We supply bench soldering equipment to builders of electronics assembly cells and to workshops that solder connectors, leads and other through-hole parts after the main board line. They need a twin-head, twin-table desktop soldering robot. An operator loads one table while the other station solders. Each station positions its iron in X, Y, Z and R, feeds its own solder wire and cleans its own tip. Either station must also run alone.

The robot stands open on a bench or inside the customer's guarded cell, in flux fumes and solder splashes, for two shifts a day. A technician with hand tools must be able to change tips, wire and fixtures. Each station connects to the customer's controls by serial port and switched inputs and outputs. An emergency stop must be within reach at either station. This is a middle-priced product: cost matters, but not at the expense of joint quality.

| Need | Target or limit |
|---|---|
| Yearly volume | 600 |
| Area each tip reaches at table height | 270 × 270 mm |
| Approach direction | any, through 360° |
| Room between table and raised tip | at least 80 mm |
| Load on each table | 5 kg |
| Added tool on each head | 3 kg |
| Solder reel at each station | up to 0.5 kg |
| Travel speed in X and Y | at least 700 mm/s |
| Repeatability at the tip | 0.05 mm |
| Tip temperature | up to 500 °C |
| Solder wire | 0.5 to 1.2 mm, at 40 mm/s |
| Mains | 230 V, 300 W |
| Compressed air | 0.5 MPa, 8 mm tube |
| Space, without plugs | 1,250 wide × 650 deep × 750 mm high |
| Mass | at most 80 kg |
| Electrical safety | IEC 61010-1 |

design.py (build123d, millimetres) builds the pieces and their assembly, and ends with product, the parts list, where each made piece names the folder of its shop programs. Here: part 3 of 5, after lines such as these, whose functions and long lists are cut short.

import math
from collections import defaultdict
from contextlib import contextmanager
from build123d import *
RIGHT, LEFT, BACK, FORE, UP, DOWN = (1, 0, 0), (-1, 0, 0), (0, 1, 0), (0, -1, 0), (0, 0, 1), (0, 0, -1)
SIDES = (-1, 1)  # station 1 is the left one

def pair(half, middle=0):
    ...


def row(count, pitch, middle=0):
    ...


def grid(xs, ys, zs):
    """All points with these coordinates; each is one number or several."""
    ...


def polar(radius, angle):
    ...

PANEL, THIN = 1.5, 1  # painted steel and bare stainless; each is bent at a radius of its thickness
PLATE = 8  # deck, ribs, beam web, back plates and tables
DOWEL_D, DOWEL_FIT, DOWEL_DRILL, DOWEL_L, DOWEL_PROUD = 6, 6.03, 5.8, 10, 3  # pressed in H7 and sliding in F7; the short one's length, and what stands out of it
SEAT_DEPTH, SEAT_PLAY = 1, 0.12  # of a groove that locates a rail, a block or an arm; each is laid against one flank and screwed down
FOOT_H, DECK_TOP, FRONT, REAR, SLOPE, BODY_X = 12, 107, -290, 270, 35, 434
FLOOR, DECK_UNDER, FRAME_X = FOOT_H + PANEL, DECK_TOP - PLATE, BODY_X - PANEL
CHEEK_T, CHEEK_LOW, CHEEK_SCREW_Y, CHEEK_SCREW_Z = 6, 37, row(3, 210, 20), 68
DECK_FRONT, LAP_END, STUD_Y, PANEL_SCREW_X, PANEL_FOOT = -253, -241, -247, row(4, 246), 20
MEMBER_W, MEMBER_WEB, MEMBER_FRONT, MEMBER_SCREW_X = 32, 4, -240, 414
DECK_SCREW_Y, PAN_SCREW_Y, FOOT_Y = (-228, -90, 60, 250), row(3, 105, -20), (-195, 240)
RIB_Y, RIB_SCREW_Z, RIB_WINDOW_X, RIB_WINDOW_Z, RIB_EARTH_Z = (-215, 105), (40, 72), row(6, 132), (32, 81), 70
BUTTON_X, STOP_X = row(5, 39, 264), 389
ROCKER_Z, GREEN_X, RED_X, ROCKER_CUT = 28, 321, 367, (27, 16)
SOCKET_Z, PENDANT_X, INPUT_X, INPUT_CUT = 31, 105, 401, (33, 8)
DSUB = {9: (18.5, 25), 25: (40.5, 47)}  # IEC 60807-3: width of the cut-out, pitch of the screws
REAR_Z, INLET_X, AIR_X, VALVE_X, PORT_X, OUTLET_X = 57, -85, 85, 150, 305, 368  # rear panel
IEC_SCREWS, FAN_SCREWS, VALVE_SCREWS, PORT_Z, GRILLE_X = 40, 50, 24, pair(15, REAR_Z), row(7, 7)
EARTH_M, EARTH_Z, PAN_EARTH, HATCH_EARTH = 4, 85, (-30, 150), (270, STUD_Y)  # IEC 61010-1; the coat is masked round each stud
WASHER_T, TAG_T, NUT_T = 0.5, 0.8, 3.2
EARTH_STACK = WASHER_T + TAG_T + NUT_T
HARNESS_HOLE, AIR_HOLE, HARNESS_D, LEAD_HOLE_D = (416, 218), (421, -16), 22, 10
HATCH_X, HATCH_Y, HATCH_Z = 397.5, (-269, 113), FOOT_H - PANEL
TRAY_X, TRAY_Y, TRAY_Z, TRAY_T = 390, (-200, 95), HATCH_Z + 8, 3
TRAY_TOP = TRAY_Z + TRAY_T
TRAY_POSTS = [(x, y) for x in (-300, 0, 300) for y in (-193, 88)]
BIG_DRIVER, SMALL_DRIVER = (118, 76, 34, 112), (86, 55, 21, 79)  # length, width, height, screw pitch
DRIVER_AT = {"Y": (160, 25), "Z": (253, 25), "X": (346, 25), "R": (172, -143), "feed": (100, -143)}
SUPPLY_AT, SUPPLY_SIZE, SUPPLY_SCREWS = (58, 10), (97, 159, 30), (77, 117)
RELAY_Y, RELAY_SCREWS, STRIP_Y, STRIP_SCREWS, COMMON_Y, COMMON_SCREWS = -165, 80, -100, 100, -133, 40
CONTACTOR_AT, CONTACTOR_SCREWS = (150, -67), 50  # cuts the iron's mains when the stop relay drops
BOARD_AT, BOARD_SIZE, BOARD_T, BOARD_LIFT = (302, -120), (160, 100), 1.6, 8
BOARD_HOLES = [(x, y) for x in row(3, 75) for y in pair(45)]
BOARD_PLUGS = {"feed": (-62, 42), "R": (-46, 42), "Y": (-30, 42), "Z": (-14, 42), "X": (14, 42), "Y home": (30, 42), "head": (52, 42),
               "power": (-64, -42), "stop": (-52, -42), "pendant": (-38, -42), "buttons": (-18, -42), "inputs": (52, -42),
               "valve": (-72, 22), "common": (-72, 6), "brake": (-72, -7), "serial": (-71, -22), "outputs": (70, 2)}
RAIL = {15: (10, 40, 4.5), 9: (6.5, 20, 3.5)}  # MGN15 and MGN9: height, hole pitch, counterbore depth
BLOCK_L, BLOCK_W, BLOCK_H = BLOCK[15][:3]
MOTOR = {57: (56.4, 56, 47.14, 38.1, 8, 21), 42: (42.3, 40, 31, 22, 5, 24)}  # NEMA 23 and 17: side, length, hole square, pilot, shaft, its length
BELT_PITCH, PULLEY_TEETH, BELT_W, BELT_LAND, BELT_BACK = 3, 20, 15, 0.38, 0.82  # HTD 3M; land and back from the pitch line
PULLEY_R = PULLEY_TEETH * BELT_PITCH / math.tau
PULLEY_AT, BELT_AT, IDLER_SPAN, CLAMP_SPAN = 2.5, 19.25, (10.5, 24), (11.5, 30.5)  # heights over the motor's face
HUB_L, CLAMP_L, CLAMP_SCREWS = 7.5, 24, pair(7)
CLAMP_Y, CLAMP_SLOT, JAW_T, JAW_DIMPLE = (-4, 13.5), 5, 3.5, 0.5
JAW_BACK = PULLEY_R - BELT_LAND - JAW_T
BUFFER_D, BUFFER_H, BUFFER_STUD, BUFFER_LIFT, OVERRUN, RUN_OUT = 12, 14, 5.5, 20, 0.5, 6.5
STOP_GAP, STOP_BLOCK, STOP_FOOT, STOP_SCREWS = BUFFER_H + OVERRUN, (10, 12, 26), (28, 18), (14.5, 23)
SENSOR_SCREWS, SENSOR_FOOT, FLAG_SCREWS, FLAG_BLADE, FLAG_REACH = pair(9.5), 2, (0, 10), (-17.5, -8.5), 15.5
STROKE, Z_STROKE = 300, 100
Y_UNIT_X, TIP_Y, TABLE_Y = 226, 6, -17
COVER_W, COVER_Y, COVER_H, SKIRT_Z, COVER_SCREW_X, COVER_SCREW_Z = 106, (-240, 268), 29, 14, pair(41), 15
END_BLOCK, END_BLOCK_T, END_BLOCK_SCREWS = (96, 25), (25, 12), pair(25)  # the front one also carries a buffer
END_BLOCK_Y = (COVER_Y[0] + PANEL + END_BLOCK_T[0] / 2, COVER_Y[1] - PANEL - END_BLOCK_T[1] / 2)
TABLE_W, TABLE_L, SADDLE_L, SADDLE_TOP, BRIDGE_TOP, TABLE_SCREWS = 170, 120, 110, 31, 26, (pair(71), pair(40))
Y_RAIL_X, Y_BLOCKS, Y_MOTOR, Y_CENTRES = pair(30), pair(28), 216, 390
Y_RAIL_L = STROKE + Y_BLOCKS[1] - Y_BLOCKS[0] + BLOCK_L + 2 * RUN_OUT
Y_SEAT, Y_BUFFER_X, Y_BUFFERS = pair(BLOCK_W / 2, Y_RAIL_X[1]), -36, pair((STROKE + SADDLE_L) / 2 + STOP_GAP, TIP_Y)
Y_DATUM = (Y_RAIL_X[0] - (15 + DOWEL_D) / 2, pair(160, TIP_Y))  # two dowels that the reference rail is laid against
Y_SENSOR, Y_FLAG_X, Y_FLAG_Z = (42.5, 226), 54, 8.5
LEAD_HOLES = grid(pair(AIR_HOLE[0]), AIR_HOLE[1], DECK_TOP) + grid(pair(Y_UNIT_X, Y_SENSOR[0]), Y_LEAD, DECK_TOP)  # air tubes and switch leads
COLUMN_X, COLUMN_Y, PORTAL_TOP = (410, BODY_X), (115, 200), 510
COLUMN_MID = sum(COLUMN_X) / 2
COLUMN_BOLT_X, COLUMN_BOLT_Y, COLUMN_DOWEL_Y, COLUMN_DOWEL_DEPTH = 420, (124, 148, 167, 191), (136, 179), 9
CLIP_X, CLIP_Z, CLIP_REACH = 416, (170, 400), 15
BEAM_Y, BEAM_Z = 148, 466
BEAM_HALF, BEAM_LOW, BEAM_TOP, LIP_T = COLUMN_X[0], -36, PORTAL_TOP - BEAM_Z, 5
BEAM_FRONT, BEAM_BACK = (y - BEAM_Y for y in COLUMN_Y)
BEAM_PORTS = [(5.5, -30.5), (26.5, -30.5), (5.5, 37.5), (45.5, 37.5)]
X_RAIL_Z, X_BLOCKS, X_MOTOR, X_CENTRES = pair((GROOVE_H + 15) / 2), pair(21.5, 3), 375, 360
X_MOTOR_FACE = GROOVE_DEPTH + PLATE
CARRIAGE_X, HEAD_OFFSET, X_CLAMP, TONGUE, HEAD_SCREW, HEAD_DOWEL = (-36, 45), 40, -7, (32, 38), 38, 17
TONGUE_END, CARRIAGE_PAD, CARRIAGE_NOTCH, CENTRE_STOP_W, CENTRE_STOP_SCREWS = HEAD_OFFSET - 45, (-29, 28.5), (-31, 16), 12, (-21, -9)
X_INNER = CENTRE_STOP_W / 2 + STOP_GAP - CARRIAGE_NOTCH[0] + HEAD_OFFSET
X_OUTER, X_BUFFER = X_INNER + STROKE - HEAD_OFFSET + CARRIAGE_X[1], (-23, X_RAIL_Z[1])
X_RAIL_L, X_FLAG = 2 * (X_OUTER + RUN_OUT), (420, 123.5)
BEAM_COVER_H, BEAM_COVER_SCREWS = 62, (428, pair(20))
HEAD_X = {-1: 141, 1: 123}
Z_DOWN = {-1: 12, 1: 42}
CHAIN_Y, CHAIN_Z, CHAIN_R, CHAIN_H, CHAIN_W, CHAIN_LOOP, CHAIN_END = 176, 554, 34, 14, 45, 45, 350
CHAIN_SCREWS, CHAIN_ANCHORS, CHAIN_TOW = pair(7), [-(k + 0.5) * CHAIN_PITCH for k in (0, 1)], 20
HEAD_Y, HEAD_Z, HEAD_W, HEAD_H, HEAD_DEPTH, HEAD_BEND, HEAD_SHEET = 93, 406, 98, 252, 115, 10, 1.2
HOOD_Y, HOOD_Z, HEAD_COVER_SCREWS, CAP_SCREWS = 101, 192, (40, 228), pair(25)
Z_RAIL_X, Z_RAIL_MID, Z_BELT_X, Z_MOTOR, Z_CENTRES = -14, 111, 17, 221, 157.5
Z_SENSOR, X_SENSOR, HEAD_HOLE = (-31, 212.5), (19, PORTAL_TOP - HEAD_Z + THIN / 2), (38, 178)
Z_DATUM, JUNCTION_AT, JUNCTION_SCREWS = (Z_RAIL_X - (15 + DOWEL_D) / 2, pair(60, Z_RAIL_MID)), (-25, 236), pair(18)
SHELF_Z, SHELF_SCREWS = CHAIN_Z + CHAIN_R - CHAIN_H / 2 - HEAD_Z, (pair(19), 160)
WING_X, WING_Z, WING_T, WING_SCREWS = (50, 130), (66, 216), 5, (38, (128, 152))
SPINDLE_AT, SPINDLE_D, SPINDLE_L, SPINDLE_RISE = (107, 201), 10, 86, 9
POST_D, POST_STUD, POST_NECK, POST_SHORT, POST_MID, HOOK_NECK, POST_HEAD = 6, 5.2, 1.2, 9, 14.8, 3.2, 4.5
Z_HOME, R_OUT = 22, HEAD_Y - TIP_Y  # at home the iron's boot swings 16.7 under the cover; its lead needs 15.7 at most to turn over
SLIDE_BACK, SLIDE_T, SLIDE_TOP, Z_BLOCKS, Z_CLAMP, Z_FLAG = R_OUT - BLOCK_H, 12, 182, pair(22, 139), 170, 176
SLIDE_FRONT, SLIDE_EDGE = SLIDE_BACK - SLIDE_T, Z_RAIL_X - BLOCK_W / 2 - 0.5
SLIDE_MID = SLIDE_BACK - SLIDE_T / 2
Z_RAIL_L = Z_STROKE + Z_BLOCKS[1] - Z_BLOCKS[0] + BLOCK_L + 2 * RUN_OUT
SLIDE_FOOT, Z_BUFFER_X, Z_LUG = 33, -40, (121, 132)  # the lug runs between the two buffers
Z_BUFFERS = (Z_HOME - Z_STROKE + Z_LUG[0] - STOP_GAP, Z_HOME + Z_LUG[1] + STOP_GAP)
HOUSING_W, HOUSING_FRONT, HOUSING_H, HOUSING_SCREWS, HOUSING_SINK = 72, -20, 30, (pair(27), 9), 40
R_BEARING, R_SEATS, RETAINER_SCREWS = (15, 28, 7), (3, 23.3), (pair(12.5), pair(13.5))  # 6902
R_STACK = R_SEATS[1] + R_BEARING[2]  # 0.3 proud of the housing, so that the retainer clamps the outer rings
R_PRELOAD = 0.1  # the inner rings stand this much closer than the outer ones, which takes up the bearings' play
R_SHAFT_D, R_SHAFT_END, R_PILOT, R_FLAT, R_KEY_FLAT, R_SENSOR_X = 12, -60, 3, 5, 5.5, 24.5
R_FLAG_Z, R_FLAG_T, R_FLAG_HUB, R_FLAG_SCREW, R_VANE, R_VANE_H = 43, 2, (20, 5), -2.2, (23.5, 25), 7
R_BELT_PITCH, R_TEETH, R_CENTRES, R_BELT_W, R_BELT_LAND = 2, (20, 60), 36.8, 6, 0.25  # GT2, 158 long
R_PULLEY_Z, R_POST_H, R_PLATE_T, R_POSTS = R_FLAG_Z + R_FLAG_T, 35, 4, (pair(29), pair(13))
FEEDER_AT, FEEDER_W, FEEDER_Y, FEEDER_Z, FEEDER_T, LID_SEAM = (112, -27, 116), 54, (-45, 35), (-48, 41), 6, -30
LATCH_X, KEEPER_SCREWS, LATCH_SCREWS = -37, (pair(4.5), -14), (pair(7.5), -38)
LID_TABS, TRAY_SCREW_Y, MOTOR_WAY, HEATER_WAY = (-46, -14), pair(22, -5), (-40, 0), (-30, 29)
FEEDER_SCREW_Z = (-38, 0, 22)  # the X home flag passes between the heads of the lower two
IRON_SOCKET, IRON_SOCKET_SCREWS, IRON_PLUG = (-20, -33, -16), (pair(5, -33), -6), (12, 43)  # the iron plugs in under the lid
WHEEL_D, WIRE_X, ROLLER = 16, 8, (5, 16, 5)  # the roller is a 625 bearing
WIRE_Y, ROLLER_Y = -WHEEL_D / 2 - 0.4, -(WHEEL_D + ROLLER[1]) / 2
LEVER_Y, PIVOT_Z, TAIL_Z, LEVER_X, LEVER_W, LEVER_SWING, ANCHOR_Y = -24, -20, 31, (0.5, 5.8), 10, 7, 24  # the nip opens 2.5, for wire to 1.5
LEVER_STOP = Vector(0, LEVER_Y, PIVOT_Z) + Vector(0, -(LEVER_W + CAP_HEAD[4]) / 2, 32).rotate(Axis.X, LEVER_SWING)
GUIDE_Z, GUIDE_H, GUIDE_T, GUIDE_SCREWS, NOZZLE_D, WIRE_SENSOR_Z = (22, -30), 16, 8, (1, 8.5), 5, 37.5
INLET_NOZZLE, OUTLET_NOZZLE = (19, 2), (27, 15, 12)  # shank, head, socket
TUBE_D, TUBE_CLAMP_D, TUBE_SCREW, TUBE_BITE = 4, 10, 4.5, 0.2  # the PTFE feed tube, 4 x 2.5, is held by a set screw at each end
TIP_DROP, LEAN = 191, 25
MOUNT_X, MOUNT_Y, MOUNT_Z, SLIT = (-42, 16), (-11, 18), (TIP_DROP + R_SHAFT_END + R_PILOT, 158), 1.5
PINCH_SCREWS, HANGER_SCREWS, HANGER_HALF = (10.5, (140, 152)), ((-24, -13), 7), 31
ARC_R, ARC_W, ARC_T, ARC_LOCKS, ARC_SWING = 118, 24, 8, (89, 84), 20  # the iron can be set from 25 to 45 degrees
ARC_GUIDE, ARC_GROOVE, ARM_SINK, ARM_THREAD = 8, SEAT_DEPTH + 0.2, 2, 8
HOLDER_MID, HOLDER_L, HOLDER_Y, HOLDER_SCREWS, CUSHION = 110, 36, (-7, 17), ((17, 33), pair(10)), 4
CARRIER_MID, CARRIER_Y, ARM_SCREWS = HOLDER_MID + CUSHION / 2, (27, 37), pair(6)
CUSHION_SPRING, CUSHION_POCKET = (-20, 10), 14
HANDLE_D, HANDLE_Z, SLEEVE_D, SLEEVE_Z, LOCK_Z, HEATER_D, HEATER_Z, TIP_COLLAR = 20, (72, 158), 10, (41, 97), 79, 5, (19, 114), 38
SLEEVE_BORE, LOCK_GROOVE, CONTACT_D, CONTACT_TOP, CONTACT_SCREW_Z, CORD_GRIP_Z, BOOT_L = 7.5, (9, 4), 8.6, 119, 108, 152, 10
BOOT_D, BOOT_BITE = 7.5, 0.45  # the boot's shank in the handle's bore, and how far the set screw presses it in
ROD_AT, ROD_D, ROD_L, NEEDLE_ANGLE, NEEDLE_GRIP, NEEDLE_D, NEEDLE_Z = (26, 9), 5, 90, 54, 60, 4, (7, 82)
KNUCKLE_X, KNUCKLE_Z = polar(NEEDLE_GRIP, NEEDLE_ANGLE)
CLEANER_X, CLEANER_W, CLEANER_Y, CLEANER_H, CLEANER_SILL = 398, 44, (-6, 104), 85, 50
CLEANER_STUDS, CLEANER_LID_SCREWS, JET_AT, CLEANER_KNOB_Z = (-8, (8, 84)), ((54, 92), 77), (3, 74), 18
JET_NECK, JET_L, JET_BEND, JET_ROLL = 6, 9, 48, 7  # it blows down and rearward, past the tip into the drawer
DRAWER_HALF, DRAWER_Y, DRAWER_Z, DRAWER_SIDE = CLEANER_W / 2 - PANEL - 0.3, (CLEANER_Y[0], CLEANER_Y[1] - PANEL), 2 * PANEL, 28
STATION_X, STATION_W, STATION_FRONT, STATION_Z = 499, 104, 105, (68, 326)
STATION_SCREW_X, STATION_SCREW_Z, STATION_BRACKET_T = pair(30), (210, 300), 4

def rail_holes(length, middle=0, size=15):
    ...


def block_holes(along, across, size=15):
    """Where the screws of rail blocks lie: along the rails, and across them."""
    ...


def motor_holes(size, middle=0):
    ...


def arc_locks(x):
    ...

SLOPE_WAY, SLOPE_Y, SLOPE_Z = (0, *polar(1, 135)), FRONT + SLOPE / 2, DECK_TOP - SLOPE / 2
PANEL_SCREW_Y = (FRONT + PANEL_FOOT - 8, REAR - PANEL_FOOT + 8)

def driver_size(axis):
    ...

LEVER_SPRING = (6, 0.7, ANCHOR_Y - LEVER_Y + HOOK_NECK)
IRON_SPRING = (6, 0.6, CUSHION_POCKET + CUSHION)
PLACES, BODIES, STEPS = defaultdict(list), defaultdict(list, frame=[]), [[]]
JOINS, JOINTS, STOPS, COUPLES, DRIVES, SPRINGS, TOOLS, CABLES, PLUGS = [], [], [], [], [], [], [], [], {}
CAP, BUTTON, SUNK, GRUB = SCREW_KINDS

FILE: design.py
class Mount:
    """A frame of coordinates on one body. With hand -1, what is placed in it is mirrored in x."""

    def __init__(self, body, place=Location(), hand=1):
        self.body, self.place, self.hand = body, place, hand

    def way(self, way):
        x, y, z = way
        return (self.place * Pos(self.hand * x, y, z)).position - self.place.position

    def point(self, at=(0, 0, 0)):
        return self.place.position + self.way(at)

    def spot(self, *at):
        return self.body, self.point(at)

    def locate(self, at=(0, 0, 0), z=UP, x=None, flip="y"):
        """A piece's place. For the other hand it is turned over: flip is the axis along which it is symmetric."""
        z_dir, x_dir = self.way(z), self.way(x or (BACK if abs(Vector(z).X) > 0.9 else RIGHT))
        return Plane(self.point(at), x_dir * (self.hand if flip == "x" else 1), z_dir * (self.hand if flip == "z" else 1)).location

    def sub(self, at=(0, 0, 0), z=UP, x=None, body=None):
        return Mount(body or self.body, self.locate(at, z, x))

    def shifted(self, at=(0, 0, 0), body=None, hand=None):
        return Mount(body or self.body, Pos(self.way(at)) * self.place, hand or self.hand)

    def copy(self, piece, *where, **words):
        PLACES[piece].append(self.locate(*where, **words))
        BODIES[self.body].append(f"{piece}-{len(PLACES[piece])}")
        return BODIES[self.body][-1]

    def step(self, names, way=UP, travel=40, **words):
        STEPS[-1].append({"put": names, "from": self.way(way), "travel": travel, **words})
        return names

    def put(self, piece, at=(0, 0, 0), z=UP, x=None, flip="y", way=None, travel=40):
        return self.step([self.copy(piece, at, z, x, flip)], way or z, travel)[0]

    def each(self, piece, way, points, travel=20):
        return self.step([self.copy(piece, p, way) for p in points], way, travel)

    def screws(self, kind, m, length, way, points):
        return self.each(f"{kind} M{m}x{length}", way, points, length + 8)

    def pressed(self, piece, into, way, points):
        JOINS.extend([name, into, "press"] for name in self.each(piece, way, points, 14))

    def joint(self, name, kind, body, axis, at=(0, 0, 0), **words):
        JOINTS.append({"name": name, "type": kind, "on": self.body, "moves": body, "at": self.point(at), "axis": self.way(axis), **words})

    @contextmanager
    def group(self, name, way, travel):
        STEPS.append([])
        yield
        steps = STEPS.pop()
        STEPS[-1].append({"group": name, "steps": steps})
        self.step(["@" + name], way, travel)


FRAME = Mount("frame")
BEAM = FRAME.shifted((0, BEAM_Y, BEAM_Z))
NUMBER, HAND = {-1: 1, 1: 2}, {-1: "Left", 1: "Right"}


def fit_rail(seat, length):
    """A size 15 rail along the seat's x."""
    seat.put(f"Rail {length:g}", travel=15)
    seat.screws(CAP, 3, 12, UP, grid(rail_holes(length), 0, RAIL[15][0] - RAIL[15][2]))


def fit_blocks(seat, body, length, places, end=1):
    """Rail blocks are slid on over one end of their rail."""
    for x in sorted(places)[::end]:
        seat.shifted(body=body).put("Rail block", (x, 0, 0), way=(end, 0, 0), travel=length / 2 - end * x + BLOCK_L / 2 + 1)


def fit_stop(seat, name):
    """A stop block with its buffer, which looks along the seat's -x."""
    with seat.group(name, UP, 30):
        seat.put("Stop block")
        buffer = seat.put("Buffer", (0, 0, BUFFER_LIFT), LEFT)
    seat.screws(CAP, 4, 25, UP, grid(STOP_SCREWS, 0, STOP_FOOT[1]))
    return buffer


def fit_switch(seat, name):
    seat.put("Home switch", travel=8)
    seat.screws(BUTTON, 3, 8, UP, grid(SENSOR_SCREWS, 0, SENSOR_FOOT))
    PLUGS[name + " home"] = seat


def fit_motor(face, name, size, wheel, height, screw, facing=UP, kind="Motor"):
    """A stepper with the wheel that its shaft carries. The set screw is given by its thread and its height over the motor's face."""
    rotor = face.shifted(body=name + " rotor")
    motor = face.step([face.copy(f"{kind} {size}"), rotor.copy(f"{kind} {size} shaft")])
    wheel = rotor.put(wheel, (0, 0, height), facing, way=UP)
    rotor.screws(GRUB, screw[0], 4, RIGHT, [(MOTOR[size][4] / 2 + 3.5, 0, screw[1])])
    face.joint(name + " motor", "hinge", rotor.body, UP)
    PLUGS[name] = face.shifted((0, 3 - MOTOR[size][0] / 2, 6 - MOTOR[size][1]))
    return motor, wheel


def belt_drive(face, name, centres, moves, clamp_at, lead, run=RIGHT, brake=False):
    """A linear axis' motor, idler, belt and clamp. The mount is the motor's face, with x toward the idler."""
    with face.group(name + " motor", DOWN, 32):
        motor, pulley = fit_motor(face.sub(x=Vector(UP).cross(Vector(lead))), name, 57, "Drive pulley", PULLEY_AT, (4, PULLEY_AT + HUB_L / 2),
                                  kind="Brake motor" if brake else "Motor")
    face.screws(CAP, 4, 12, DOWN, grid(motor_holes(57), motor_holes(57), -5))
    far = face.shifted((centres, 0, 0))
    far.put("Tension block", way=DOWN, travel=25)
    far.put("Idler spacer", (0, 0, PLATE), travel=25)
    _, idler = far.step([far.copy("Idler sleeve", (0, 0, IDLER_SPAN[0])), far.shifted(body=name + " idler").copy("Idler")], travel=25)
    far.screws(CAP, 5, 25, UP, [(0, 0, IDLER_SPAN[1])])
    far.joint(name + " idler", "hinge", name + " idler", UP)
    belt = face.copy(f"{name[0]} belt", (0, 0, BELT_AT))
    STEPS[-1].append({"put": [belt], "in_place": "wound"})
    grip = face.sub((clamp_at, 0, 0), x=run, body=moves)
    with grip.group(name + " clamp", UP, 25):  # tightened on the bench, anywhere on the endless belt, and laid in with it; here it follows the belt
        clamp = grip.put("Belt clamp")
        grip.put("Belt jaw", (0, JAW_BACK, BELT_AT), way=DOWN)
        grip.screws(GRUB, 4, 10, FORE, [(0, JAW_BACK + JAW_DIMPLE - 10, BELT_AT)])
    sense = -round(sum(face.way(run)))  # which run of the belt the clamp holds
    COUPLES.append({"follows": name + " motor", "drive": name, "ratio": sense * 360 / (PULLEY_TEETH * BELT_PITCH), "between": [clamp, pulley], "belt": belt})
    COUPLES.append({"follows": name + " idler", "drive": name + " motor", "ratio": 1, "between": [idler, pulley], "belt": belt})
    # peak is the holding torque of 1.2 N m, rated the half of it
    DRIVES.append({"joint": name, "by": motor, "rated": int(600 / PULLEY_R), "peak": int(1200 / PULLEY_R), "speed": 800, "brake": brake})


def slide(mount, name, body, axis, at, span, ends):
    mount.joint(name, "slide", body, axis, at, range=span)
    STOPS.extend({"joint": name, "at": value, "between": between} for value, between in zip(span, ends))

def build_frame():
    FRAME.put("Left side member")
    FRAME.step([FRAME.copy("Cross rib", (0, y, 0)) for y in RIB_Y], RIGHT)
    FRAME.put("Right side member", way=RIGHT)
    for side in SIDES:
        FRAME.screws(SUNK, 4, 12, (side, 0, 0), grid(side * FRAME_X, RIB_Y, RIB_SCREW_Z))
    deck = FRAME.put("Deck")
    FRAME.screws(SUNK, 5, 16, UP, grid(pair(MEMBER_SCREW_X), DECK_SCREW_Y, DECK_TOP))
    FRAME.screws(SUNK, 4, 16, UP, grid(pair(Y_UNIT_X), RIB_Y, DECK_TOP))
    FRAME.pressed("Short dowel", deck, UP, grid(pair(Y_UNIT_X, Y_DATUM[0]), Y_DATUM[1], DECK_TOP + DOWEL_PROUD - DOWEL_L))
    JOINS.extend([name, deck, "snap"] for name in FRAME.each("Grommet", UP, grid(pair(HARNESS_HOLE[0]), HARNESS_HOLE[1], DECK_TOP)))
    JOINS.extend([name, deck, "snap"] for name in FRAME.each("Lead grommet", UP, LEAD_HOLES))
    earth = PLUGS["frame earth"] = FRAME.sub((0, RIB_Y[1] - PLATE / 2, RIB_EARTH_Z), FORE)
    earth.put("Lock washer M4")
    earth.put("Earth tag", (0, 0, WASHER_T))
    earth.screws(BUTTON, EARTH_M, 8, UP, [(0, 0, WASHER_T + TAG_T)])


def build_table(side):
    name, unit = f"Y{NUMBER[side]}", FRAME.shifted((side * Y_UNIT_X, 0, DECK_TOP))
    table = unit.shifted((0, TABLE_Y, 0), f"table {NUMBER[side]}")
    for x in Y_RAIL_X:
        seat = unit.sub((x, TIP_Y, 0), UP, BACK)
        fit_rail(seat, Y_RAIL_L)
        fit_blocks(seat, table.body, Y_RAIL_L, [TABLE_Y - TIP_Y + y for y in Y_BLOCKS])
    belt_drive(unit.sub((0, Y_MOTOR, -PLATE), UP, FORE), name, Y_CENTRES, table.body, Y_MOTOR - TABLE_Y, lead=RIGHT)
    fit_switch(unit.sub((*Y_SENSOR, 0), UP, BACK), name)
    rear = fit_stop(unit.sub((Y_BUFFER_X, Y_BUFFERS[1], 0), UP, BACK), name + " stop")
    with table.group(name + " saddle", UP, 40):
        saddle = table.put("Saddle")
        table.pressed("Short dowel", saddle, UP, grid(TABLE_SCREWS[0], 0, SADDLE_TOP + DOWEL_PROUD - DOWEL_L))
    along, across = block_holes(Y_BLOCKS, Y_RAIL_X)
    table.screws(CAP, 3, 10, UP, grid(across, along, BRIDGE_TOP - 3.5))
    table.screws(SUNK, 3, 10, UP, grid(0, CLAMP_SCREWS, BRIDGE_TOP))
    table.put("Table flag", (Y_FLAG_X, SADDLE_L / 2, Y_FLAG_Z), way=BACK)
    table.screws(BUTTON, 3, 6, BACK, grid([Y_FLAG_X + v for v in FLAG_SCREWS], SADDLE_L / 2 + THIN, Y_FLAG_Z))
    with unit.group(name + " front block", UP, 30):
        unit.put("Front cover block", (0, END_BLOCK_Y[0], 0))
        front = unit.put("Buffer", (Y_BUFFER_X, Y_BUFFERS[0], BUFFER_LIFT), BACK)
    unit.put("Cover block", (0, END_BLOCK_Y[1], 0))
    slide(unit, name, table.body, BACK, (0, TABLE_Y, BLOCK_H), pair(STROKE / 2, TIP_Y - TABLE_Y), [(saddle, front), (saddle, rear)])
    unit.screws(CAP, 4, 25, UP, grid(END_BLOCK_SCREWS, END_BLOCK_Y, END_BLOCK[1] - 7))
    unit.put("Y cover")
    for way, y in zip((FORE, BACK), COVER_Y):
        unit.screws(BUTTON, 4, 8, way, grid(COVER_SCREW_X, y, COVER_SCREW_Z))
    plate = table.put("Table", (0, 0, SADDLE_TOP))
    table.screws(CAP, 5, 12, UP, grid(*TABLE_SCREWS, SADDLE_TOP + PLATE - 5.2))
    TOOLS.append({"on": plate, "at": table.point((0, 0, SADDLE_TOP + PLATE)), "payload_kg": 5})


def build_carriage(side, buffers):
    name, beam, x = f"X{NUMBER[side]}", BEAM.shifted(hand=side), HEAD_X[side] - HEAD_OFFSET
    carriage = beam.shifted((x, 0, 0), f"head {NUMBER[side]}")
    plate = carriage.copy("X carriage", flip="z")
    span = sorted(side * (end - HEAD_X[side]) for end in (X_INNER, X_INNER + STROKE))
    slide(BEAM, name, carriage.body, RIGHT, (side * x, -BLOCK_H, 0), span, [(plate, buffer) for buffer in buffers])
    belt_drive(beam.sub((X_MOTOR, X_MOTOR_FACE, 0), FORE, LEFT), name, X_CENTRES, carriage.body, X_MOTOR - x - X_CLAMP, lead=(0, side, 0))
    for z in X_RAIL_Z:
        fit_blocks(beam.sub((0, 0, z), FORE), carriage.body, X_RAIL_L, [x + v for v in X_BLOCKS])
    with carriage.group(name + " carriage", FORE, 40):
        carriage.step([plate])
        carriage.pressed("Short dowel", plate, FORE, grid(HEAD_OFFSET - HEAD_DOWEL, HEAD_Y + PLATE - BEAM_Y + DOWEL_L / 2, pair(TONGUE[1])))
    (along, across), heads = block_holes(X_BLOCKS, X_RAIL_Z), 3.5 - BLOCK_H - PLATE
    carriage.screws(CAP, 3, 8, FORE, grid(along, heads, across))
    carriage.screws(CAP, 3, 30, FORE, grid([X_CLAMP + v for v in CLAMP_SCREWS], heads, 0))


def build_portal():
    with FRAME.group("portal", UP, 60):
        BEAM.put("Beam")
        for z in X_RAIL_Z:
            fit_rail(BEAM.sub((0, 0, z), FORE), X_RAIL_L)
        with BEAM.group("centre stop", FORE, 40):
            BEAM.put("Centre stop")
            inner = {side: BEAM.put("Buffer", (side * CENTRE_STOP_W / 2, *X_BUFFER), (side, 0, 0)) for side in SIDES}
        BEAM.screws(SUNK, 4, 12, UP, grid(0, CENTRE_STOP_SCREWS, BEAM_TOP))
        for side in SIDES:
            outer = BEAM.copy("Buffer", (side * (X_OUTER + STOP_GAP), *X_BUFFER), (-side, 0, 0))
            build_carriage(side, [inner[side], outer][::side])
            with FRAME.group(f"column {NUMBER[side]}", (side, 0, 0), 40):
                column = FRAME.put(f"{HAND[side]} column")
                FRAME.pressed("Dowel", column, DOWN, grid(side * COLUMN_BOLT_X, COLUMN_DOWEL_Y, DECK_TOP + COLUMN_DOWEL_DEPTH))
                FRAME.step([outer], (-side, 0, 0))
            BEAM.screws(CAP, 6, 30, (side, 0, 0), [(side * (BODY_X - 6.5), *p) for p in BEAM_PORTS])
    FRAME.screws(CAP, 8, 30, DOWN, grid(pair(COLUMN_BOLT_X), COLUMN_BOLT_Y, DECK_UNDER - PLATE))
    BEAM.put("Beam cover", way=FORE)
    for side in SIDES:
        half = FRAME.shifted(hand=side)
        BEAM.screws(BUTTON, 3, 6, FORE, grid(side * BEAM_COVER_SCREWS[0], BEAM_FRONT - PANEL, BEAM_COVER_SCREWS[1]))
        half.put("Home flag", (*X_FLAG, PORTAL_TOP + THIN / 2), DOWN, flip="z", way=UP)
        half.screws(BUTTON, 3, 6, UP, grid([X_FLAG[0] + v for v in FLAG_SCREWS], X_FLAG[1], PORTAL_TOP + THIN))
        half.each("Cable clip", BACK, grid(CLIP_X, COLUMN_Y[1], CLIP_Z))
        half.screws(BUTTON, 4, 8, BACK, grid(CLIP_X, COLUMN_Y[1] + PANEL, CLIP_Z))


def build_r_unit(side, carrier, spindle):
    """The R housing with the R axis on it, built on the bench."""
    name, rings = f"R{NUMBER[side]}", []
    carrier.put("R housing")
    with carrier.group(name + " spindle", UP, 95):  # each bearing is pressed on by its inner ring; the set then slides into the housing
        shaft = spindle.put("R shaft")
        for z, drop in zip(R_SEATS, (0, R_PRELOAD)):
            rings.append(carrier.step([spindle.copy("R bearing inner ring", (0, 0, z - drop)), carrier.copy("R bearing outer ring", (0, 0, z))], travel=65))
            if z == R_SEATS[0]:
                spindle.put("Inner bearing spacer", (0, 0, z + R_BEARING[2]), travel=60)
                carrier.put("Bearing spacer", (0, 0, z + R_BEARING[2]), travel=60)
        spindle.put("Locknut", (0, 0, R_STACK - R_PRELOAD))
    JOINS.extend([inner, shaft, "press"] for inner, _ in rings)
    carrier.put("Bearing retainer", (0, 0, R_STACK))
    carrier.screws(BUTTON, 3, 8, UP, grid(*RETAINER_SCREWS, R_STACK + PANEL))
    fit_switch(carrier.sub((R_SENSOR_X, 0, HOUSING_H), UP, BACK), name)
    spindle.put("R flag", (0, 0, R_FLAG_Z))
    spindle.screws(GRUB, 3, 4, FORE, [(0, -R_FLAT - 4, R_FLAG_Z + R_FLAG_SCREW)])
    wheel = spindle.put("R pulley", (0, 0, R_PULLEY_Z), x=FORE)
    spindle.screws(GRUB, 4, 6, FORE, [(0, -R_FLAT - 6, R_PULLEY_Z + HUB_L / 2)])
    carrier.joint(name, "hinge", spindle.body, UP, range=pair(180))
    posts = carrier.shifted((0, R_CENTRES, HOUSING_H))
    posts.each("Motor standoff", UP, grid(*R_POSTS, 0))
    face, reach = posts.sub((0, 0, R_POST_H + R_PLATE_T), DOWN, FORE), MOTOR[42][5]
    with posts.group(name + " motor", UP, 40):
        motor, pinion = fit_motor(face, name, 42, "R motor pulley", reach, (3, reach - HUB_L / 2), DOWN)
        posts.put("R motor plate", (0, 0, R_POST_H), way=DOWN)
        posts.screws(CAP, 3, 8, DOWN, grid(motor_holes(42), motor_holes(42), R_POST_H))
    belt = posts.copy("R belt", (0, 0, R_PULLEY_Z - HOUSING_H + HUB_L + 4.5), UP, FORE)
    STEPS[-1].append({"put": [belt], "in_place": "wound"})
    posts.screws(CAP, 3, 10, UP, grid(*R_POSTS, R_POST_H + R_PLATE_T))
    ratio = R_TEETH[1] / R_TEETH[0]
    COUPLES.append({"follows": name + " motor", "drive": name, "ratio": -ratio, "between": [pinion, wheel], "belt": belt})
    DRIVES.append({"joint": name, "by": motor, "rated": 0.21 * ratio, "peak": 0.42 * ratio, "speed": 800, "brake": False})


def fit_spring(piece, mount, at, along, length, other, way):
    spring = mount.put(piece, at, along, way=way)
    SPRINGS.append({"copy": spring, "from": mount.spot(*at), "to": (other.body, mount.point(Vector(at) + Vector(along) * length))})


def build_head(side):
    n = NUMBER[side]
    head = FRAME.shifted((side * HEAD_X[side], HEAD_Y, HEAD_Z), f"head {n}")
    outer, level = head.shifted(hand=side), Z_HOME - Z_DOWN[side]
    carrier = head.shifted((0, -R_OUT, level), f"slide {n}")
    spindle = carrier.shifted(body=f"spindle {n}")
    with head.group(f"Z unit {n}", FORE, 60):
        plate = head.put("Back plate")
        head.pressed("Short dowel", plate, FORE, grid(Z_DATUM[0], DOWEL_L - DOWEL_PROUD, Z_DATUM[1]))
        seat = head.sub((Z_RAIL_X, 0, Z_RAIL_MID), FORE, UP)
        fit_rail(seat, Z_RAIL_L)
        belt_drive(head.sub((Z_BELT_X, PLATE, Z_MOTOR), FORE, DOWN), f"Z{n}", Z_CENTRES, carrier.body, Z_MOTOR - level - Z_CLAMP, lead=RIGHT, run=LEFT, brake=True)
        fit_switch(head.sub((side * X_SENSOR[0], PLATE, X_SENSOR[1]), BACK), f"X{n}")
    head.screws(CAP, 4, 10, FORE, grid((0, -side * HEAD_SCREW), 4.5, pair(TONGUE[1], BEAM_Z - HEAD_Z)))
    fit_blocks(seat, carrier.body, Z_RAIL_L, [level + z - Z_RAIL_MID for z in Z_BLOCKS])
    fit_switch(head.sub((Z_SENSOR[0], 0, Z_SENSOR[1]), FORE, UP), f"Z{n}")
    junction = PLUGS[f"junction {n}"] = head.sub((JUNCTION_AT[0], 0, JUNCTION_AT[1]), FORE)
    junction.put("Sensor junction")
    junction.screws(BUTTON, 3, 8, UP, grid(JUNCTION_SCREWS, 0, SENSOR_FOOT))
    z_slide = carrier.put("Z slide", way=FORE)
    along, across = block_holes(Z_BLOCKS, [Z_RAIL_X])
    carrier.screws(CAP, 3, 12, FORE, grid(across, SLIDE_FRONT + 3.5, along))
    carrier.screws(CAP, 3, 12, FORE, grid(Z_BELT_X, SLIDE_FRONT, [Z_CLAMP + v for v in CLAMP_SCREWS]))
    carrier.put("Home flag", (SLIDE_EDGE - THIN / 2, SLIDE_MID, Z_FLAG), RIGHT, DOWN, way=LEFT)
    carrier.screws(BUTTON, 3, 6, LEFT, grid(SLIDE_EDGE - THIN, SLIDE_MID, [Z_FLAG - v for v in FLAG_SCREWS]))
    buffers = [fit_stop(head.sub((Z_BUFFER_X, 0, z), FORE, way), f"Z{n} {end} stop") for z, way, end in zip(Z_BUFFERS, (DOWN, UP), ("lower", "upper"))]
    slide(head, f"Z{n}", carrier.body, UP, (Z_RAIL_X, -BLOCK_H, Z_RAIL_MID), (Z_DOWN[side] - Z_STROKE, Z_DOWN[side]), [(z_slide, buffer) for buffer in buffers])
    with head.group(f"R unit {n}", FORE, 60):
        build_r_unit(side, carrier, spindle)
    carrier.screws(CAP, 5, 50, FORE, grid(HOUSING_SCREWS[0], HOUSING_FRONT + HOUSING_SINK, HOUSING_SCREWS[1]))
    lane = FRAME.shifted((0, CHAIN_Y, 0), hand=side)
    tow = (CHAIN_TOW, [CHAIN_Y - HEAD_Y + y for y in CHAIN_SCREWS])
    with head.group(f"chain {n}", BACK, 110):
        bracket = head.put("Chain bracket")
        outer.pressed("Clinch nut M3", bracket, DOWN, grid(*tow, SHELF_Z - PANEL))
        lane.step([lane.copy("Chain run", (CHAIN_END, 0, PORTAL_TOP)), outer.copy("Chain loop", (-CHAIN_LOOP, CHAIN_Y - HEAD_Y, CHAIN_Z - HEAD_Z))], BACK, 50)
        outer.screws(SUNK, 3, 8, UP, grid(*tow, SHELF_Z + 2.5))
    head.screws(BUTTON, 4, 8, BACK, grid(SHELF_SCREWS[0], PLATE + PANEL, SHELF_SCREWS[1]))
    lane.screws(SUNK, 3, 8, UP, grid([CHAIN_END + x for x in CHAIN_ANCHORS], 0, PORTAL_TOP + 2.5))
    head.put("Head cover", way=FORE, travel=190)
    for s in SIDES:
        head.screws(BUTTON, 3, 6, (s, 0, 0), grid(s * HEAD_W / 2, PLATE / 2, HEAD_COVER_SCREWS))
    head.put("Head cap", travel=70)
    head.screws(BUTTON, 3, 6, UP, grid(CAP_SCREWS, PLATE / 2, HEAD_H))
    with outer.group(f"feeder {n}", RIGHT, 60):
        build_feeder(side, outer)
    outer.screws(CAP, 4, 12, BACK, grid(WING_SCREWS[0], PLATE + WING_T, WING_SCREWS[1]))
    mount = spindle.shifted((0, 0, -TIP_DROP))
    with mount.group(f"iron {n}", DOWN, 30):
        clamp = build_iron(side, mount)
    mount.screws(GRUB, 4, 10, BACK, [(0, R_KEY_FLAT + 10, sum(MOUNT_Z) / 2)])
    mount.screws(CAP, 4, 25, BACK, grid(PINCH_SCREWS[0], MOUNT_Y[1], PINCH_SCREWS[1]))
    JOINS.append([clamp, f"R shaft-{n}", "clamp"])
    PLUGS.update({f"head {n}": head, f"slide {n}": carrier})


def build_feeder(side, outer):
    n, box = NUMBER[side], outer.shifted(FEEDER_AT)
    box.put(f"{HAND[side]} feeder plate", flip="x")
    box.put("Socket bracket", IRON_SOCKET, way=LEFT)
    box.screws(BUTTON, 3, 6, LEFT, grid(-FEEDER_T - THIN, *IRON_SOCKET_SCREWS))
    socket = PLUGS[f"iron socket {n}"] = box.sub(IRON_SOCKET, DOWN)
    socket.step([socket.copy("Iron socket"), socket.copy("Iron plug")])
    socket.put("Iron socket nut", (0, 0, -THIN), DOWN)
    with box.group(f"feed{n} motor", LEFT, 30):
        motor, wheel = fit_motor(box.sub((-FEEDER_T, 0, 0), RIGHT, (0, 0, side)), f"feed{n}", 42, "Feed wheel", FEEDER_T + WIRE_X, (3, FEEDER_T + WIRE_X + 6.5))
    box.screws(SUNK, 3, 10, RIGHT, grid(0, motor_holes(42), motor_holes(42)))
    DRIVES.append({"joint": f"feed{n} motor", "by": motor, "rated": 0.21, "peak": 0.42, "speed": 360, "brake": False})  # 50 mm of wire a second
    lever = box.shifted(body=f"lever {n}")
    box.put("Pivot shim", (0, LEVER_Y, PIVOT_Z), RIGHT)
    with lever.group(f"lever {n}", RIGHT, 40):
        arm = lever.put("Pressure lever", (sum(LEVER_X) / 2, LEVER_Y, PIVOT_Z), flip="x")
        lever.put("Gap screw", (sum(LEVER_X) / 2, WIRE_Y - 6 - 20.1, GUIDE_Z[0]), FORE)
    box.put("Shoulder screw", (0, LEVER_Y, PIVOT_Z), RIGHT)
    stop, = box.screws(CAP, 4, 6, RIGHT, [LEVER_STOP])
    axle = lever.sub((LEVER_X[1], ROLLER_Y, 0), RIGHT)
    _, roller = axle.step([axle.copy("Roller inner ring"), axle.shifted(body=f"roller {n}").copy("Roller outer ring")])
    axle.screws(CAP, 5, 10, UP, [(0, 0, ROLLER[2])])
    box.joint(f"lever{n}", "hinge", lever.body, (side, 0, 0), (LEVER_X[0], LEVER_Y, PIVOT_Z), range=(0, LEVER_SWING))
    STOPS.extend([{"joint": f"lever{n}", "at": 0, "between": [roller, wheel]}, {"joint": f"lever{n}", "at": LEVER_SWING, "between": [arm, stop]}])
    axle.joint(f"roller{n}", "hinge", f"roller {n}", UP)
    COUPLES.append({"follows": f"roller{n}", "drive": f"feed{n} motor", "between": [roller, wheel], "friction": True})
    for z, nozzle, facing in zip(GUIDE_Z, ("Inlet nozzle", "Outlet nozzle"), (1, -1)):
        box.put("Guide block", (0, 0, z), flip="z", way=RIGHT)
        box.screws(CAP, 3, 20, RIGHT, grid(GUIDE_H, GUIDE_SCREWS, z))
        box.put(nozzle, (WIRE_X, WIRE_Y, z + facing * GUIDE_T / 2), (0, 0, facing))
        box.screws(GRUB, 3, 4, RIGHT, [(WIRE_X + NOZZLE_D / 2 + 4, WIRE_Y, z)])
    box.screws(GRUB, 3, 3, RIGHT, [(WIRE_X + TUBE_D / 2 - TUBE_BITE + 3, WIRE_Y, GUIDE_Z[1] - GUIDE_T / 2 - OUTLET_NOZZLE[1] + TUBE_SCREW)])
    box.put("Wire sensor", (0, 0, WIRE_SENSOR_Z), flip="z", way=RIGHT)
    box.screws(CAP, 3, 20, RIGHT, grid(GUIDE_H, GUIDE_SCREWS, WIRE_SENSOR_Z))
    lever.put("Short spring post", (LEVER_X[1], LEVER_Y, TAIL_Z), RIGHT)
    box.put("Middle spring post", (0, ANCHOR_Y, TAIL_Z), RIGHT)
    fit_spring("Lever spring", box, (POST_MID, ANCHOR_Y + HOOK_NECK / 2, TAIL_Z), FORE, LEVER_SPRING[2], lever, RIGHT)
    latch_screws = [grid([LATCH_X + x for x in xs], FEEDER_Y[0], z) for xs, z in (LATCH_SCREWS, KEEPER_SCREWS)]
    bracket = outer.put("Feeder bracket", (0, PLATE + WING_T / 2, 0), way=BACK)
    JOINS.extend([name, bracket, "snap"] for name in box.each("Small grommet", BACK, [(x, FEEDER_Y[1] + WING_T, z) for x, z in (MOTOR_WAY, HEATER_WAY)]))
    box.screws(CAP, 3, 12, BACK, grid(-FEEDER_T / 2, FEEDER_Y[1] + WING_T, FEEDER_SCREW_Z))
    for sheet, nuts, way in zip(("tray", "lid"), latch_screws, (DOWN, FORE)):
        with box.group(f"feeder {sheet} {n}", way, 90):
            box.pressed("Clinch nut M3", box.put(f"{HAND[side]} feeder {sheet}", flip="x"), BACK, nuts)
    box.screws(BUTTON, 3, 6, DOWN, grid(-FEEDER_T / 2, TRAY_SCREW_Y, FEEDER_Z[0] - THIN))
    box.screws(BUTTON, 3, 6, FORE, [(-FEEDER_T / 2, FEEDER_Y[0] - THIN, LATCH_SCREWS[1])])
    box.put("Latch", (LATCH_X, FEEDER_Y[0] - THIN, 0), flip="x", way=FORE)
    box.screws(BUTTON, 3, 6, FORE, [(x, y - THIN - 1.5, z) for points in latch_screws for x, y, z in points])
    rise = (0, *polar(1, 180 - SPINDLE_RISE))
    reel = outer.sub((SPINDLE_AT[0], PLATE, SPINDLE_AT[1]), rise, (side, 0, 0))
    reel.put("Reel spindle")
    outer.screws(CAP, 4, 12, BACK, [(SPINDLE_AT[0], PLATE + WING_T, SPINDLE_AT[1])])
    reel.put("Reel collar", (0, 0, SPINDLE_L - 5))
    reel.screws(GRUB, 3, 4, BACK, [(0, SPINDLE_D / 2 + 4, SPINDLE_L - 5)])
    PLUGS[f"feeder {n}"] = box


def build_iron(side, mount):
    n, handed = NUMBER[side], mount.shifted(hand=side)
    lean = Mount(mount.body, mount.place * Rot(LEAN, 0, 0), side)
    iron = lean.shifted(body=f"iron {n}")
    holder = iron.put("Iron holder", (0, 0, HOLDER_MID), flip="z")
    seat = iron.sub((0, HOLDER_Y[1], HOLDER_MID), BACK, UP)
    seat.put("Cushion rail")
    seat.screws(CAP, 3, 8, UP, grid(rail_holes(HOLDER_L, size=9), 0, RAIL[9][0] - RAIL[9][2]))
    seat.shifted(body=lean.body).put("Cushion block", (CUSHION / 2, 0, 0), way=RIGHT)
    fit_spring("Cushion spring", iron, (*CUSHION_SPRING, HOLDER_MID + HOLDER_L / 2 - CUSHION_POCKET), UP, IRON_SPRING[2], lean, UP)
    carrier = lean.put("Iron carrier", (0, 0, CARRIER_MID), flip="z", way=BACK)
    along, across = block_holes([CARRIER_MID], [0], 9)
    lean.screws(CAP, 3, 8, BACK, grid(across, CARRIER_Y[1] - 4.5, along))
    slide(lean, f"cushion{n}", iron.body, UP, (0, CARRIER_Y[0], CARRIER_MID), (0, CUSHION), [(holder, carrier)] * 2)
    with iron.group(f"cartridge {n}", UP, 135):
        iron.put("Heater sleeve")
        tip, _ = iron.step([iron.copy("Soldering tip"), iron.copy("Heater")], DOWN, 80)
        iron.put("Tip nut", way=DOWN, travel=55)
        iron.put("Cartridge socket")
        handle = iron.put("Iron handle", travel=55)
        iron.screws(GRUB, 3, 4, LEFT, [(-CONTACT_D / 2 - 4, 0, CONTACT_SCREW_Z)])
        iron.put("Cable boot", (0, 0, HANDLE_Z[1]))
        iron.screws(GRUB, 3, 6, LEFT, [(BOOT_BITE - BOOT_D / 2 - 6, 0, CORD_GRIP_Z)])  # squeezes the boot on the lead
    iron.screws(CAP, 3, 16, FORE, grid(HOLDER_SCREWS[0], HOLDER_Y[0], [HOLDER_MID + z for z in HOLDER_SCREWS[1]]))
    JOINS.append([holder, handle, "clamp"])
    iron.put("Thumb screw", (-LOCK_GROOVE[0] / 2 - 10, 0, LOCK_Z), LEFT)
    iron.put("Needle rod", (*ROD_AT, HOLDER_MID + HOLDER_L / 2), way=DOWN)
    iron.screws(GRUB, 3, 4, BACK, [(ROD_AT[0], ROD_AT[1] + ROD_D / 2 + 4, HOLDER_MID)])
    with iron.group(f"needle {n}", DOWN, 25):
        iron.put("Rod clamp", (*ROD_AT, KNUCKLE_Z))
        aim = (KNUCKLE_X, 0, KNUCKLE_Z)
        swivel = iron.sub(aim, BACK, aim)
        swivel.put("Needle swivel", way=DOWN)
        swivel.put("Nut M4", (0, 0, ROD_AT[1] + 5))
        iron.screws(CAP, 3, 8, LEFT, [(ROD_AT[0] - ROD_D / 2 - 8, ROD_AT[1], KNUCKLE_Z)])
    iron.put("Wire needle", z=Vector(aim).normalized(), x=BACK, travel=65)
    swivel.screws(CAP, 3, 8, DOWN, [(0, 0, -NEEDLE_D / 2 - 8)])
    coupling = iron.sub(Vector(aim).normalized() * NEEDLE_Z[1], Vector(aim).normalized(), FORE)
    coupling.put("Tube coupling", travel=12)
    coupling.screws(GRUB, 3, 3, RIGHT, [(NEEDLE_D / 2 + 3, 0, -TUBE_SCREW), (TUBE_D / 2 - TUBE_BITE + 3, 0, TUBE_SCREW)])
    handed.put("Arc arm", (-HANGER_HALF - ARC_T / 2, 0, 0), flip="x", way=BACK)
    lean.screws(CAP, 3, 16, FORE, grid(-HANGER_HALF - ARC_T / 2, CARRIER_Y[0] - SEAT_DEPTH, [CARRIER_MID + z for z in ARM_SCREWS]))
    mount.put("Hanger", way=(side, 0, 0))
    handed.screws(CAP, 4, 16, LEFT, arc_locks(ARC_GROOVE - HANGER_HALF - ARC_T))
    clamp = mount.put("Shaft clamp")
    mount.screws(CAP, 4, 25, UP, grid(*HANGER_SCREWS, MOUNT_Z[1] - 6))
    TOOLS.append({"on": tip, "at": mount.point(), "payload_kg": 3})
    PLUGS[f"iron {n}"] = iron
    return clamp


def fit_dsub(face, ways):
    face.put(f"D-sub {ways}", way=DOWN, travel=10)
    face.each("Jack screw", UP, grid(pair(DSUB[ways][1] / 2), 0, 0))
    return face


def fit_earth(face, panel, leads=1):
    """Each lead has a tag and a nut of its own, and a toothed washer under its tag."""
    JOINS.append([face.put("Earth stud", z=DOWN, way=UP), panel, "press"])
    for k in range(leads):
        for piece, height in (("Lock washer M4", 0), ("Earth tag", WASHER_T), ("Nut M4", WASHER_T + TAG_T)):
            face.put(piece, (0, 0, -PANEL - k * EARTH_STACK - height), DOWN, travel=15)
    return face


def build_front_panel():
    with FRAME.group("front panel", UP, 12):
        panel = FRAME.put("Front panel")
        studs = FRAME.step([FRAME.copy("Clinch stud", p, DOWN) for p in grid(PANEL_SCREW_X, STUD_Y, DECK_TOP)])
        JOINS.extend([stud, panel, "press"] for stud in studs)
        FRAME.pressed("Clinch nut M4", panel, UP, grid(PANEL_SCREW_X, PANEL_SCREW_Y[0], FLOOR + PANEL))
        PLUGS["front earth"] = fit_earth(FRAME.sub((0, PANEL_SCREW_Y[0], FLOOR), DOWN), panel)
        for side, n in NUMBER.items():
            strip = PLUGS[f"strip {n}"] = FRAME.sub((0, SLOPE_Y, SLOPE_Z), SLOPE_WAY).shifted(hand=side)
            strip.each("Push button", UP, grid(BUTTON_X, 0, 0), 40)
            strip.each("Button nut", DOWN, grid(BUTTON_X, 0, -PANEL), 40)
            strip.step([strip.copy(f"Emergency stop {part}", (STOP_X, 0, 0)) for part in ("body", "head")], travel=50)
            strip.put("Emergency stop nut", (STOP_X, 0, -PANEL), DOWN, travel=50)
            for colour, x in (("Green", GREEN_X), ("Red", RED_X)):
                face = PLUGS[f"{colour} {n}"] = FRAME.sub((side * x, FRONT, ROCKER_Z), FORE)
                housing, _ = face.step([face.copy("Rocker housing"), face.copy(f"{colour} rocker")])
                JOINS.append([housing, panel, "snap"])
            face = PLUGS[f"inputs {n}"] = FRAME.sub((side * INPUT_X, FRONT, SOCKET_Z), FORE)
            JOINS.append([face.put("Input socket"), panel, "snap"])
            PLUGS[f"pendant {n}"] = fit_dsub(FRAME.sub((side * PENDANT_X, FRONT, SOCKET_Z), FORE), 9)
    STEPS[-1][-1] = {"put": ["@front panel"], "path": [(0, 0, 11), (0, -70, 0)]}
    FRAME.each("Nut M3", DOWN, grid(PANEL_SCREW_X, STUD_Y, DECK_UNDER), 10)


def build_rear_panel():
    def face(x, z=REAR_Z):
        return FRAME.sub((x, REAR, z), BACK, LEFT)

    with FRAME.group("rear panel", BACK, 70):
        panel = FRAME.put("Rear panel")
        FRAME.pressed("Clinch nut M4", panel, UP, grid(PANEL_SCREW_X, PANEL_SCREW_Y[1], FLOOR + PANEL))
        PLUGS["earth"] = fit_earth(face(INLET_X, EARTH_Z), panel, leads=2)
        for piece, x, name in (("Mains inlet", INLET_X, "inlet"), ("Mains outlet", -OUTLET_X, "outlet 1"), ("Mains outlet", OUTLET_X, "outlet 2")):
            socket = PLUGS[name] = face(x)
            socket.put(piece, way=DOWN, travel=10)
            socket.screws(BUTTON, 3, 6, UP, grid(pair(IEC_SCREWS / 2), 0, 0))
        fan = PLUGS["fan"] = face(0)
        fan.put("Fan", (0, 0, -PANEL), way=DOWN)
        fan.screws(BUTTON, 4, 8, UP, grid(pair(FAN_SCREWS / 2), pair(FAN_SCREWS / 2), 0))
        face(AIR_X).put("Air inlet")
        face(AIR_X).put("Button nut", (0, 0, -PANEL), DOWN)
        for side, n in NUMBER.items():
            valve = PLUGS[f"valve {n}"] = face(side * VALVE_X)
            valve.put("Air valve", (0, 0, -PANEL), way=DOWN)
            valve.screws(BUTTON, 3, 6, UP, grid(0, pair(VALVE_SCREWS / 2), 0))
            PLUGS[f"outputs {n}"] = fit_dsub(face(side * PORT_X, PORT_Z[0]), 25)
            PLUGS[f"serial {n}"] = fit_dsub(face(side * PORT_X, PORT_Z[1]), 9)
    FRAME.screws(BUTTON, 4, 8, BACK, grid(PANEL_SCREW_X, REAR, DECK_TOP - PLATE / 2))

def build_electronics():
    tray = FRAME.shifted((0, 0, TRAY_TOP))
    tray.put("Electronics tray", (0, 0, -TRAY_T))
    for piece, y, screws in (("Stop relay", RELAY_Y, RELAY_SCREWS), ("Terminal strip", STRIP_Y, STRIP_SCREWS), ("Low-voltage strip", COMMON_Y, COMMON_SCREWS)):
        tray.put(piece, (0, y, 0))
        tray.screws(BUTTON, 3, 6, UP, grid(pair(screws / 2), y, 3))
    for side, n in NUMBER.items():
        supply = PLUGS[f"supply {n}"] = tray.shifted((side * SUPPLY_AT[0], SUPPLY_AT[1], 0))
        supply.put("Power supply")
        supply.screws(BUTTON, 3, 5, DOWN, grid(pair(SUPPLY_SCREWS[0] / 2), pair(SUPPLY_SCREWS[1] / 2), -TRAY_T))  # its maker allows 2 inside the case
        for axis, (x, y) in DRIVER_AT.items():
            size, driver = driver_size(axis), tray.shifted(hand=side).sub((x, y, 0))
            kind = "Large" if size == BIG_DRIVER else "Small"
            driver.step([driver.copy(f"{kind} driver"), driver.copy(f"{kind} driver plug", (size[1] / 2, 0, 0))])
            driver.screws(BUTTON, 3, 6, UP, grid(0, pair(size[3] / 2), 3))
        tray.put("Heater contactor", (side * CONTACTOR_AT[0], CONTACTOR_AT[1], 0))
        tray.screws(BUTTON, 3, 6, UP, grid(pair(CONTACTOR_SCREWS / 2, side * CONTACTOR_AT[0]), CONTACTOR_AT[1], 3))
        board = PLUGS[f"board {n}"] = tray.shifted((side * BOARD_AT[0], BOARD_AT[1], BOARD_LIFT))
        board.each("Board standoff", UP, [(*p, -BOARD_LIFT) for p in BOARD_HOLES])
        board.put("Controller board")
        board.screws(BUTTON, 3, 6, UP, [(*p, BOARD_T) for p in BOARD_HOLES])


def close_base():
    with FRAME.group("pan", DOWN, 100):
        PLUGS["pan earth"] = fit_earth(FRAME.sub((*PAN_EARTH, FOOT_H), DOWN, FORE), FRAME.put("Bottom pan"))
    FRAME.screws(BUTTON, 4, 8, DOWN, grid(pair(MEMBER_SCREW_X), PAN_SCREW_Y, FOOT_H))
    FRAME.screws(BUTTON, 4, 6, DOWN, grid(PANEL_SCREW_X, PANEL_SCREW_Y, FOOT_H))
    with FRAME.group("hatch", DOWN, 100):
        hatch = FRAME.put("Service hatch", (0, 0, HATCH_Z))
        FRAME.pressed("Tray standoff", hatch, UP, [(*p, HATCH_Z) for p in TRAY_POSTS])
        PLUGS["hatch earth"] = fit_earth(FRAME.sub((*HATCH_EARTH, HATCH_Z), DOWN, LEFT), hatch)
        with FRAME.group("electronics", UP, 100):
            build_electronics()
        FRAME.screws(BUTTON, 4, 8, UP, [(*p, TRAY_TOP) for p in TRAY_POSTS])
    FRAME.screws(BUTTON, 4, 8, DOWN, grid(PANEL_SCREW_X, RIB_Y, HATCH_Z))
    FRAME.step([FRAME.copy("Foot", p) for p in grid(pair(MEMBER_SCREW_X), FOOT_Y, FOOT_H)], DOWN)
    for side in SIDES:
        FRAME.put("Cheek", (side * (BODY_X + CHEEK_T / 2), 0, 0), way=(side, 0, 0))
        FRAME.screws(BUTTON, 4, 12, (side, 0, 0), grid(side * (BODY_X + CHEEK_T), CHEEK_SCREW_Y, CHEEK_SCREW_Z))


def build_cleaner(side):
    n, half = NUMBER[side], CLEANER_W / 2
    unit = FRAME.shifted((side * CLEANER_X, 0, DECK_TOP), hand=side)
    with unit.group(f"cleaner {n}", UP, 30):
        wall = unit.put(f"{HAND[side]} cleaner wall", flip="x")
        studs = unit.step([unit.copy("Cleaner stud", p, DOWN) for p in grid(*CLEANER_STUDS, DRAWER_Z)])
        JOINS.extend([stud, wall, "press"] for stud in studs)
        outer = unit.put(f"{HAND[side]} cleaner side", flip="x", way=DOWN, travel=100)
        for s, sheet in zip(SIDES, (wall, outer)):
            unit.pressed("Clinch nut M3", sheet, (-s, 0, 0), grid(s * (half - PANEL), *CLEANER_LID_SCREWS))
        jet = PLUGS[f"jet {n}"] = unit.sub((half - PANEL, *JET_AT), RIGHT, (0, *polar(1, JET_ROLL - 90)))
        jet.put("Air jet", way=DOWN, travel=10)
        jet.put("Air fitting", (0, 0, PANEL))
        unit.put("Cleaner lid", flip="x")
        for s in SIDES:
            unit.screws(BUTTON, 3, 5, (s, 0, 0), grid(s * (half + THIN), *CLEANER_LID_SCREWS))
    unit.each("Nut M4", DOWN, grid(*CLEANER_STUDS, -PLATE), 10)
    drawer = unit.shifted(body=f"drawer {n}", hand=1)
    with drawer.group(f"drawer {n}", FORE, 115):
        tray = drawer.put("Cleaner tray")
        JOINS.append([drawer.put("Sponge", (0, 0, DRAWER_Z + THIN), travel=50), tray, "rests"])
        drawer.pressed("Clinch nut M4", tray, BACK, [(0, DRAWER_Y[0] + THIN, CLEANER_KNOB_Z)])
        drawer.put("Drawer knob", (0, DRAWER_Y[0], CLEANER_KNOB_Z), FORE)
    unit.joint(f"drawer{n}", "slide", drawer.body, FORE, (0, sum(DRAWER_Y) / 2, DRAWER_Z), range=(0, DRAWER_Y[1] - DRAWER_Y[0] - 10), comes_out=True)
    STOPS.append({"joint": f"drawer{n}", "at": 0, "between": [tray, wall]})


def build_temperature_controller(side):
    half, unit = FRAME.shifted(hand=side), FRAME.shifted((side * STATION_X, STATION_FRONT, STATION_Z[0]))
    half.put("Controller bracket", (STATION_X, COLUMN_Y[1] + STATION_BRACKET_T / 2, 0), way=BACK)
    parts = [unit.copy(f"Temperature controller {part}") for part in ("case", "front", "display", "switch")]
    unit.step(parts + [unit.copy("Temperature controller key", p, FORE) for p in grid(row(3, 18), 0, 164)], FORE)
    xs, back = (COLUMN_MID, *(STATION_X + x for x in STATION_SCREW_X)), COLUMN_Y[1] + STATION_BRACKET_T
    half.each("Lock washer M4", BACK, grid(xs, back, STATION_SCREW_Z))  # their teeth cut through the paint, and so earth the bracket
    half.screws(CAP, 4, 10, BACK, grid(xs, back + 0.5, STATION_SCREW_Z))


def build():
    build_frame()
    for side in SIDES:
        build_table(side)
    build_portal()
    for side in SIDES:
        build_head(side)
    build_front_panel()
    build_rear_panel()
    for side in SIDES:
        build_cleaner(side)
    close_base()
    for side in SIDES:
        build_temperature_controller(side)


# ======== Wiring

LOOM_Z, LOOM_D, HEATER_CABLE_D, HEATER_BEND, HEATER_LANE, BRAKE_LANE = 70, 4.5, 6, 22, 4, 6
HEATER_CABLE = "PUR chain cable for bends of 5 d, 80 C, 12 A: heater 2 x 0.75 mm2, earth 0.5 mm2, screened thermocouple pair 2 x 0.14 mm2"
IRON_LEAD = "extra-flexible silicone lead with FEP cores, 180 C, 12 A: heater 2 x 0.75 mm2, earth 0.5 mm2, twisted thermocouple pair 2 x 0.14 mm2"
BLACK_LEAD, GREY_LEAD, RED_LEAD, EARTH_LEAD, AIR_TUBE = "black rubber", "grey plastic", "red plastic", "green plastic", "#4858b8 plastic"
COIL_AT, COIL_R, COIL_PITCH = (-8, -78, 228), {-1: 20, 1: 15}, 64  # a loose turn in the R switch's lead gives it the slack for the Z stroke
# With Z at the bottom and R at either end, the heater's loop needs 360 and the feed tube 410; they are 380 and 445 long.
IRON_LOOP = {-1: [(-269, 12, 423), (-269, -14, 414), (-248, -74, 401), (-196, -146, 396), (-163, -151, 407), (-145, -117, 415)],
             1: [(230, 28, 426), (233, 5, 403), (208, -68, 374), (156, -146, 372), (128, -144, 392), (117, -118, 397)]}
TUBE_LOOP = {-1: [(-256, -5, 411), (-221, -125, 376), (-191, -158, 364), (-184, -105, 354)],
             1: [(263, 15, 402), (276, -70, 356), (253, -110, 346), (202, -108, 350), (179, -70, 342)]}


def cable(d, finish, *spots, **words):
    """A cable through spots (body, point); at each it heads from the one before to the next. Long stretches under the deck run straight."""
    given, spots = spots, [spots[0]]
    for (_, a), (body, b) in zip(given, given[1:]):
        bend = (b - a).normalized() * 16
        spots += [(body, a + bend), (body, b - bend)] * (max(a.Z, b.Z) < DECK_UNDER and (b - a).length > 44) + [(body, b)]
    points = [p for _, p in spots]
    ways = [(b - a).normalized() / (b - a).length for a, b in zip(points, points[1:])]
    CABLES.append({"d": d, "finish": finish, **words, "through": [(*spot, (a + b).normalized()) for spot, a, b in zip(spots, ways[:1] + ways, ways + ways[-1:])]})


def lead(mount, at=(0, 0, 0), way=UP, length=10):
    """A cable's end: its terminal and a short straight run from it."""
    return [mount.spot(*at), mount.spot(*(Vector(at) + Vector(way) * length))]


def riser(mount, at):
    """A cable's end on the tray, rising toward the loom."""
    return lead(mount, at, UP, max(LOOM_Z - 12 - mount.point(at).Z, 5))


def connect(d, finish, start, end, *via, **words):
    cable(d, finish, *start, *via, *end[::-1], **words)


def window(rib, x, z=LOOM_Z):
    """The way out from the tray through a window of the front (0) or the rear (1) rib."""
    return [FRAME.spot(x, y, z) for y in pair(8, RIB_Y[rib])[::2 * rib - 1]]


def strip_end(pole, side):
    return riser(FRAME, (row(9, 10)[pole], STRIP_Y + side * 5.5, TRAY_TOP + 18))


def common_end(pole, side):
    return riser(FRAME, (row(3, 10)[pole], COMMON_Y + side * 5.5, TRAY_TOP + 18))


def relay_end(pole, side):
    return riser(FRAME, (row(7, 10)[pole], RELAY_Y + side * 8.5, TRAY_TOP + 42))


def contactor_end(side, pole, end):
    """Pole 0 is the coil, and the mains pass the other two."""
    return riser(FRAME, (side * (CONTACTOR_AT[0] + row(3, 10)[pole]), CONTACTOR_AT[1] + end * 8.5, TRAY_TOP + 34))


def supply_end(n, pole):
    return riser(PLUGS[f"supply {n}"], (row(7, 9.5)[pole], 8 - SUPPLY_SIZE[1] / 2, 20))


def board_end(n, plug, pin=(0, 0)):
    return riser(PLUGS[f"board {n}"], Vector(*BOARD_PLUGS[plug], BOARD_T) + Vector(pin))


def driver_end(side, axis, along):
    x, y = DRIVER_AT[axis]
    return riser(FRAME, (side * (x + driver_size(axis)[1] / 2 + 4.5), y + along, TRAY_TOP + 17))


def stop_end(n, side):
    return lead(PLUGS[f"strip {n}"], (STOP_X - 7, side * 4, -36), LEFT)


def panel_end(name, depth, x=0):
    return lead(PLUGS[name], (x, 0, -depth), DOWN)


def motor_end(name):
    return lead(PLUGS[name], way=FORE, length=7)


def switch_end(name, side):
    return lead(PLUGS[name + " home"], (3 * side, 5, 6), (side, 0.4, 0))
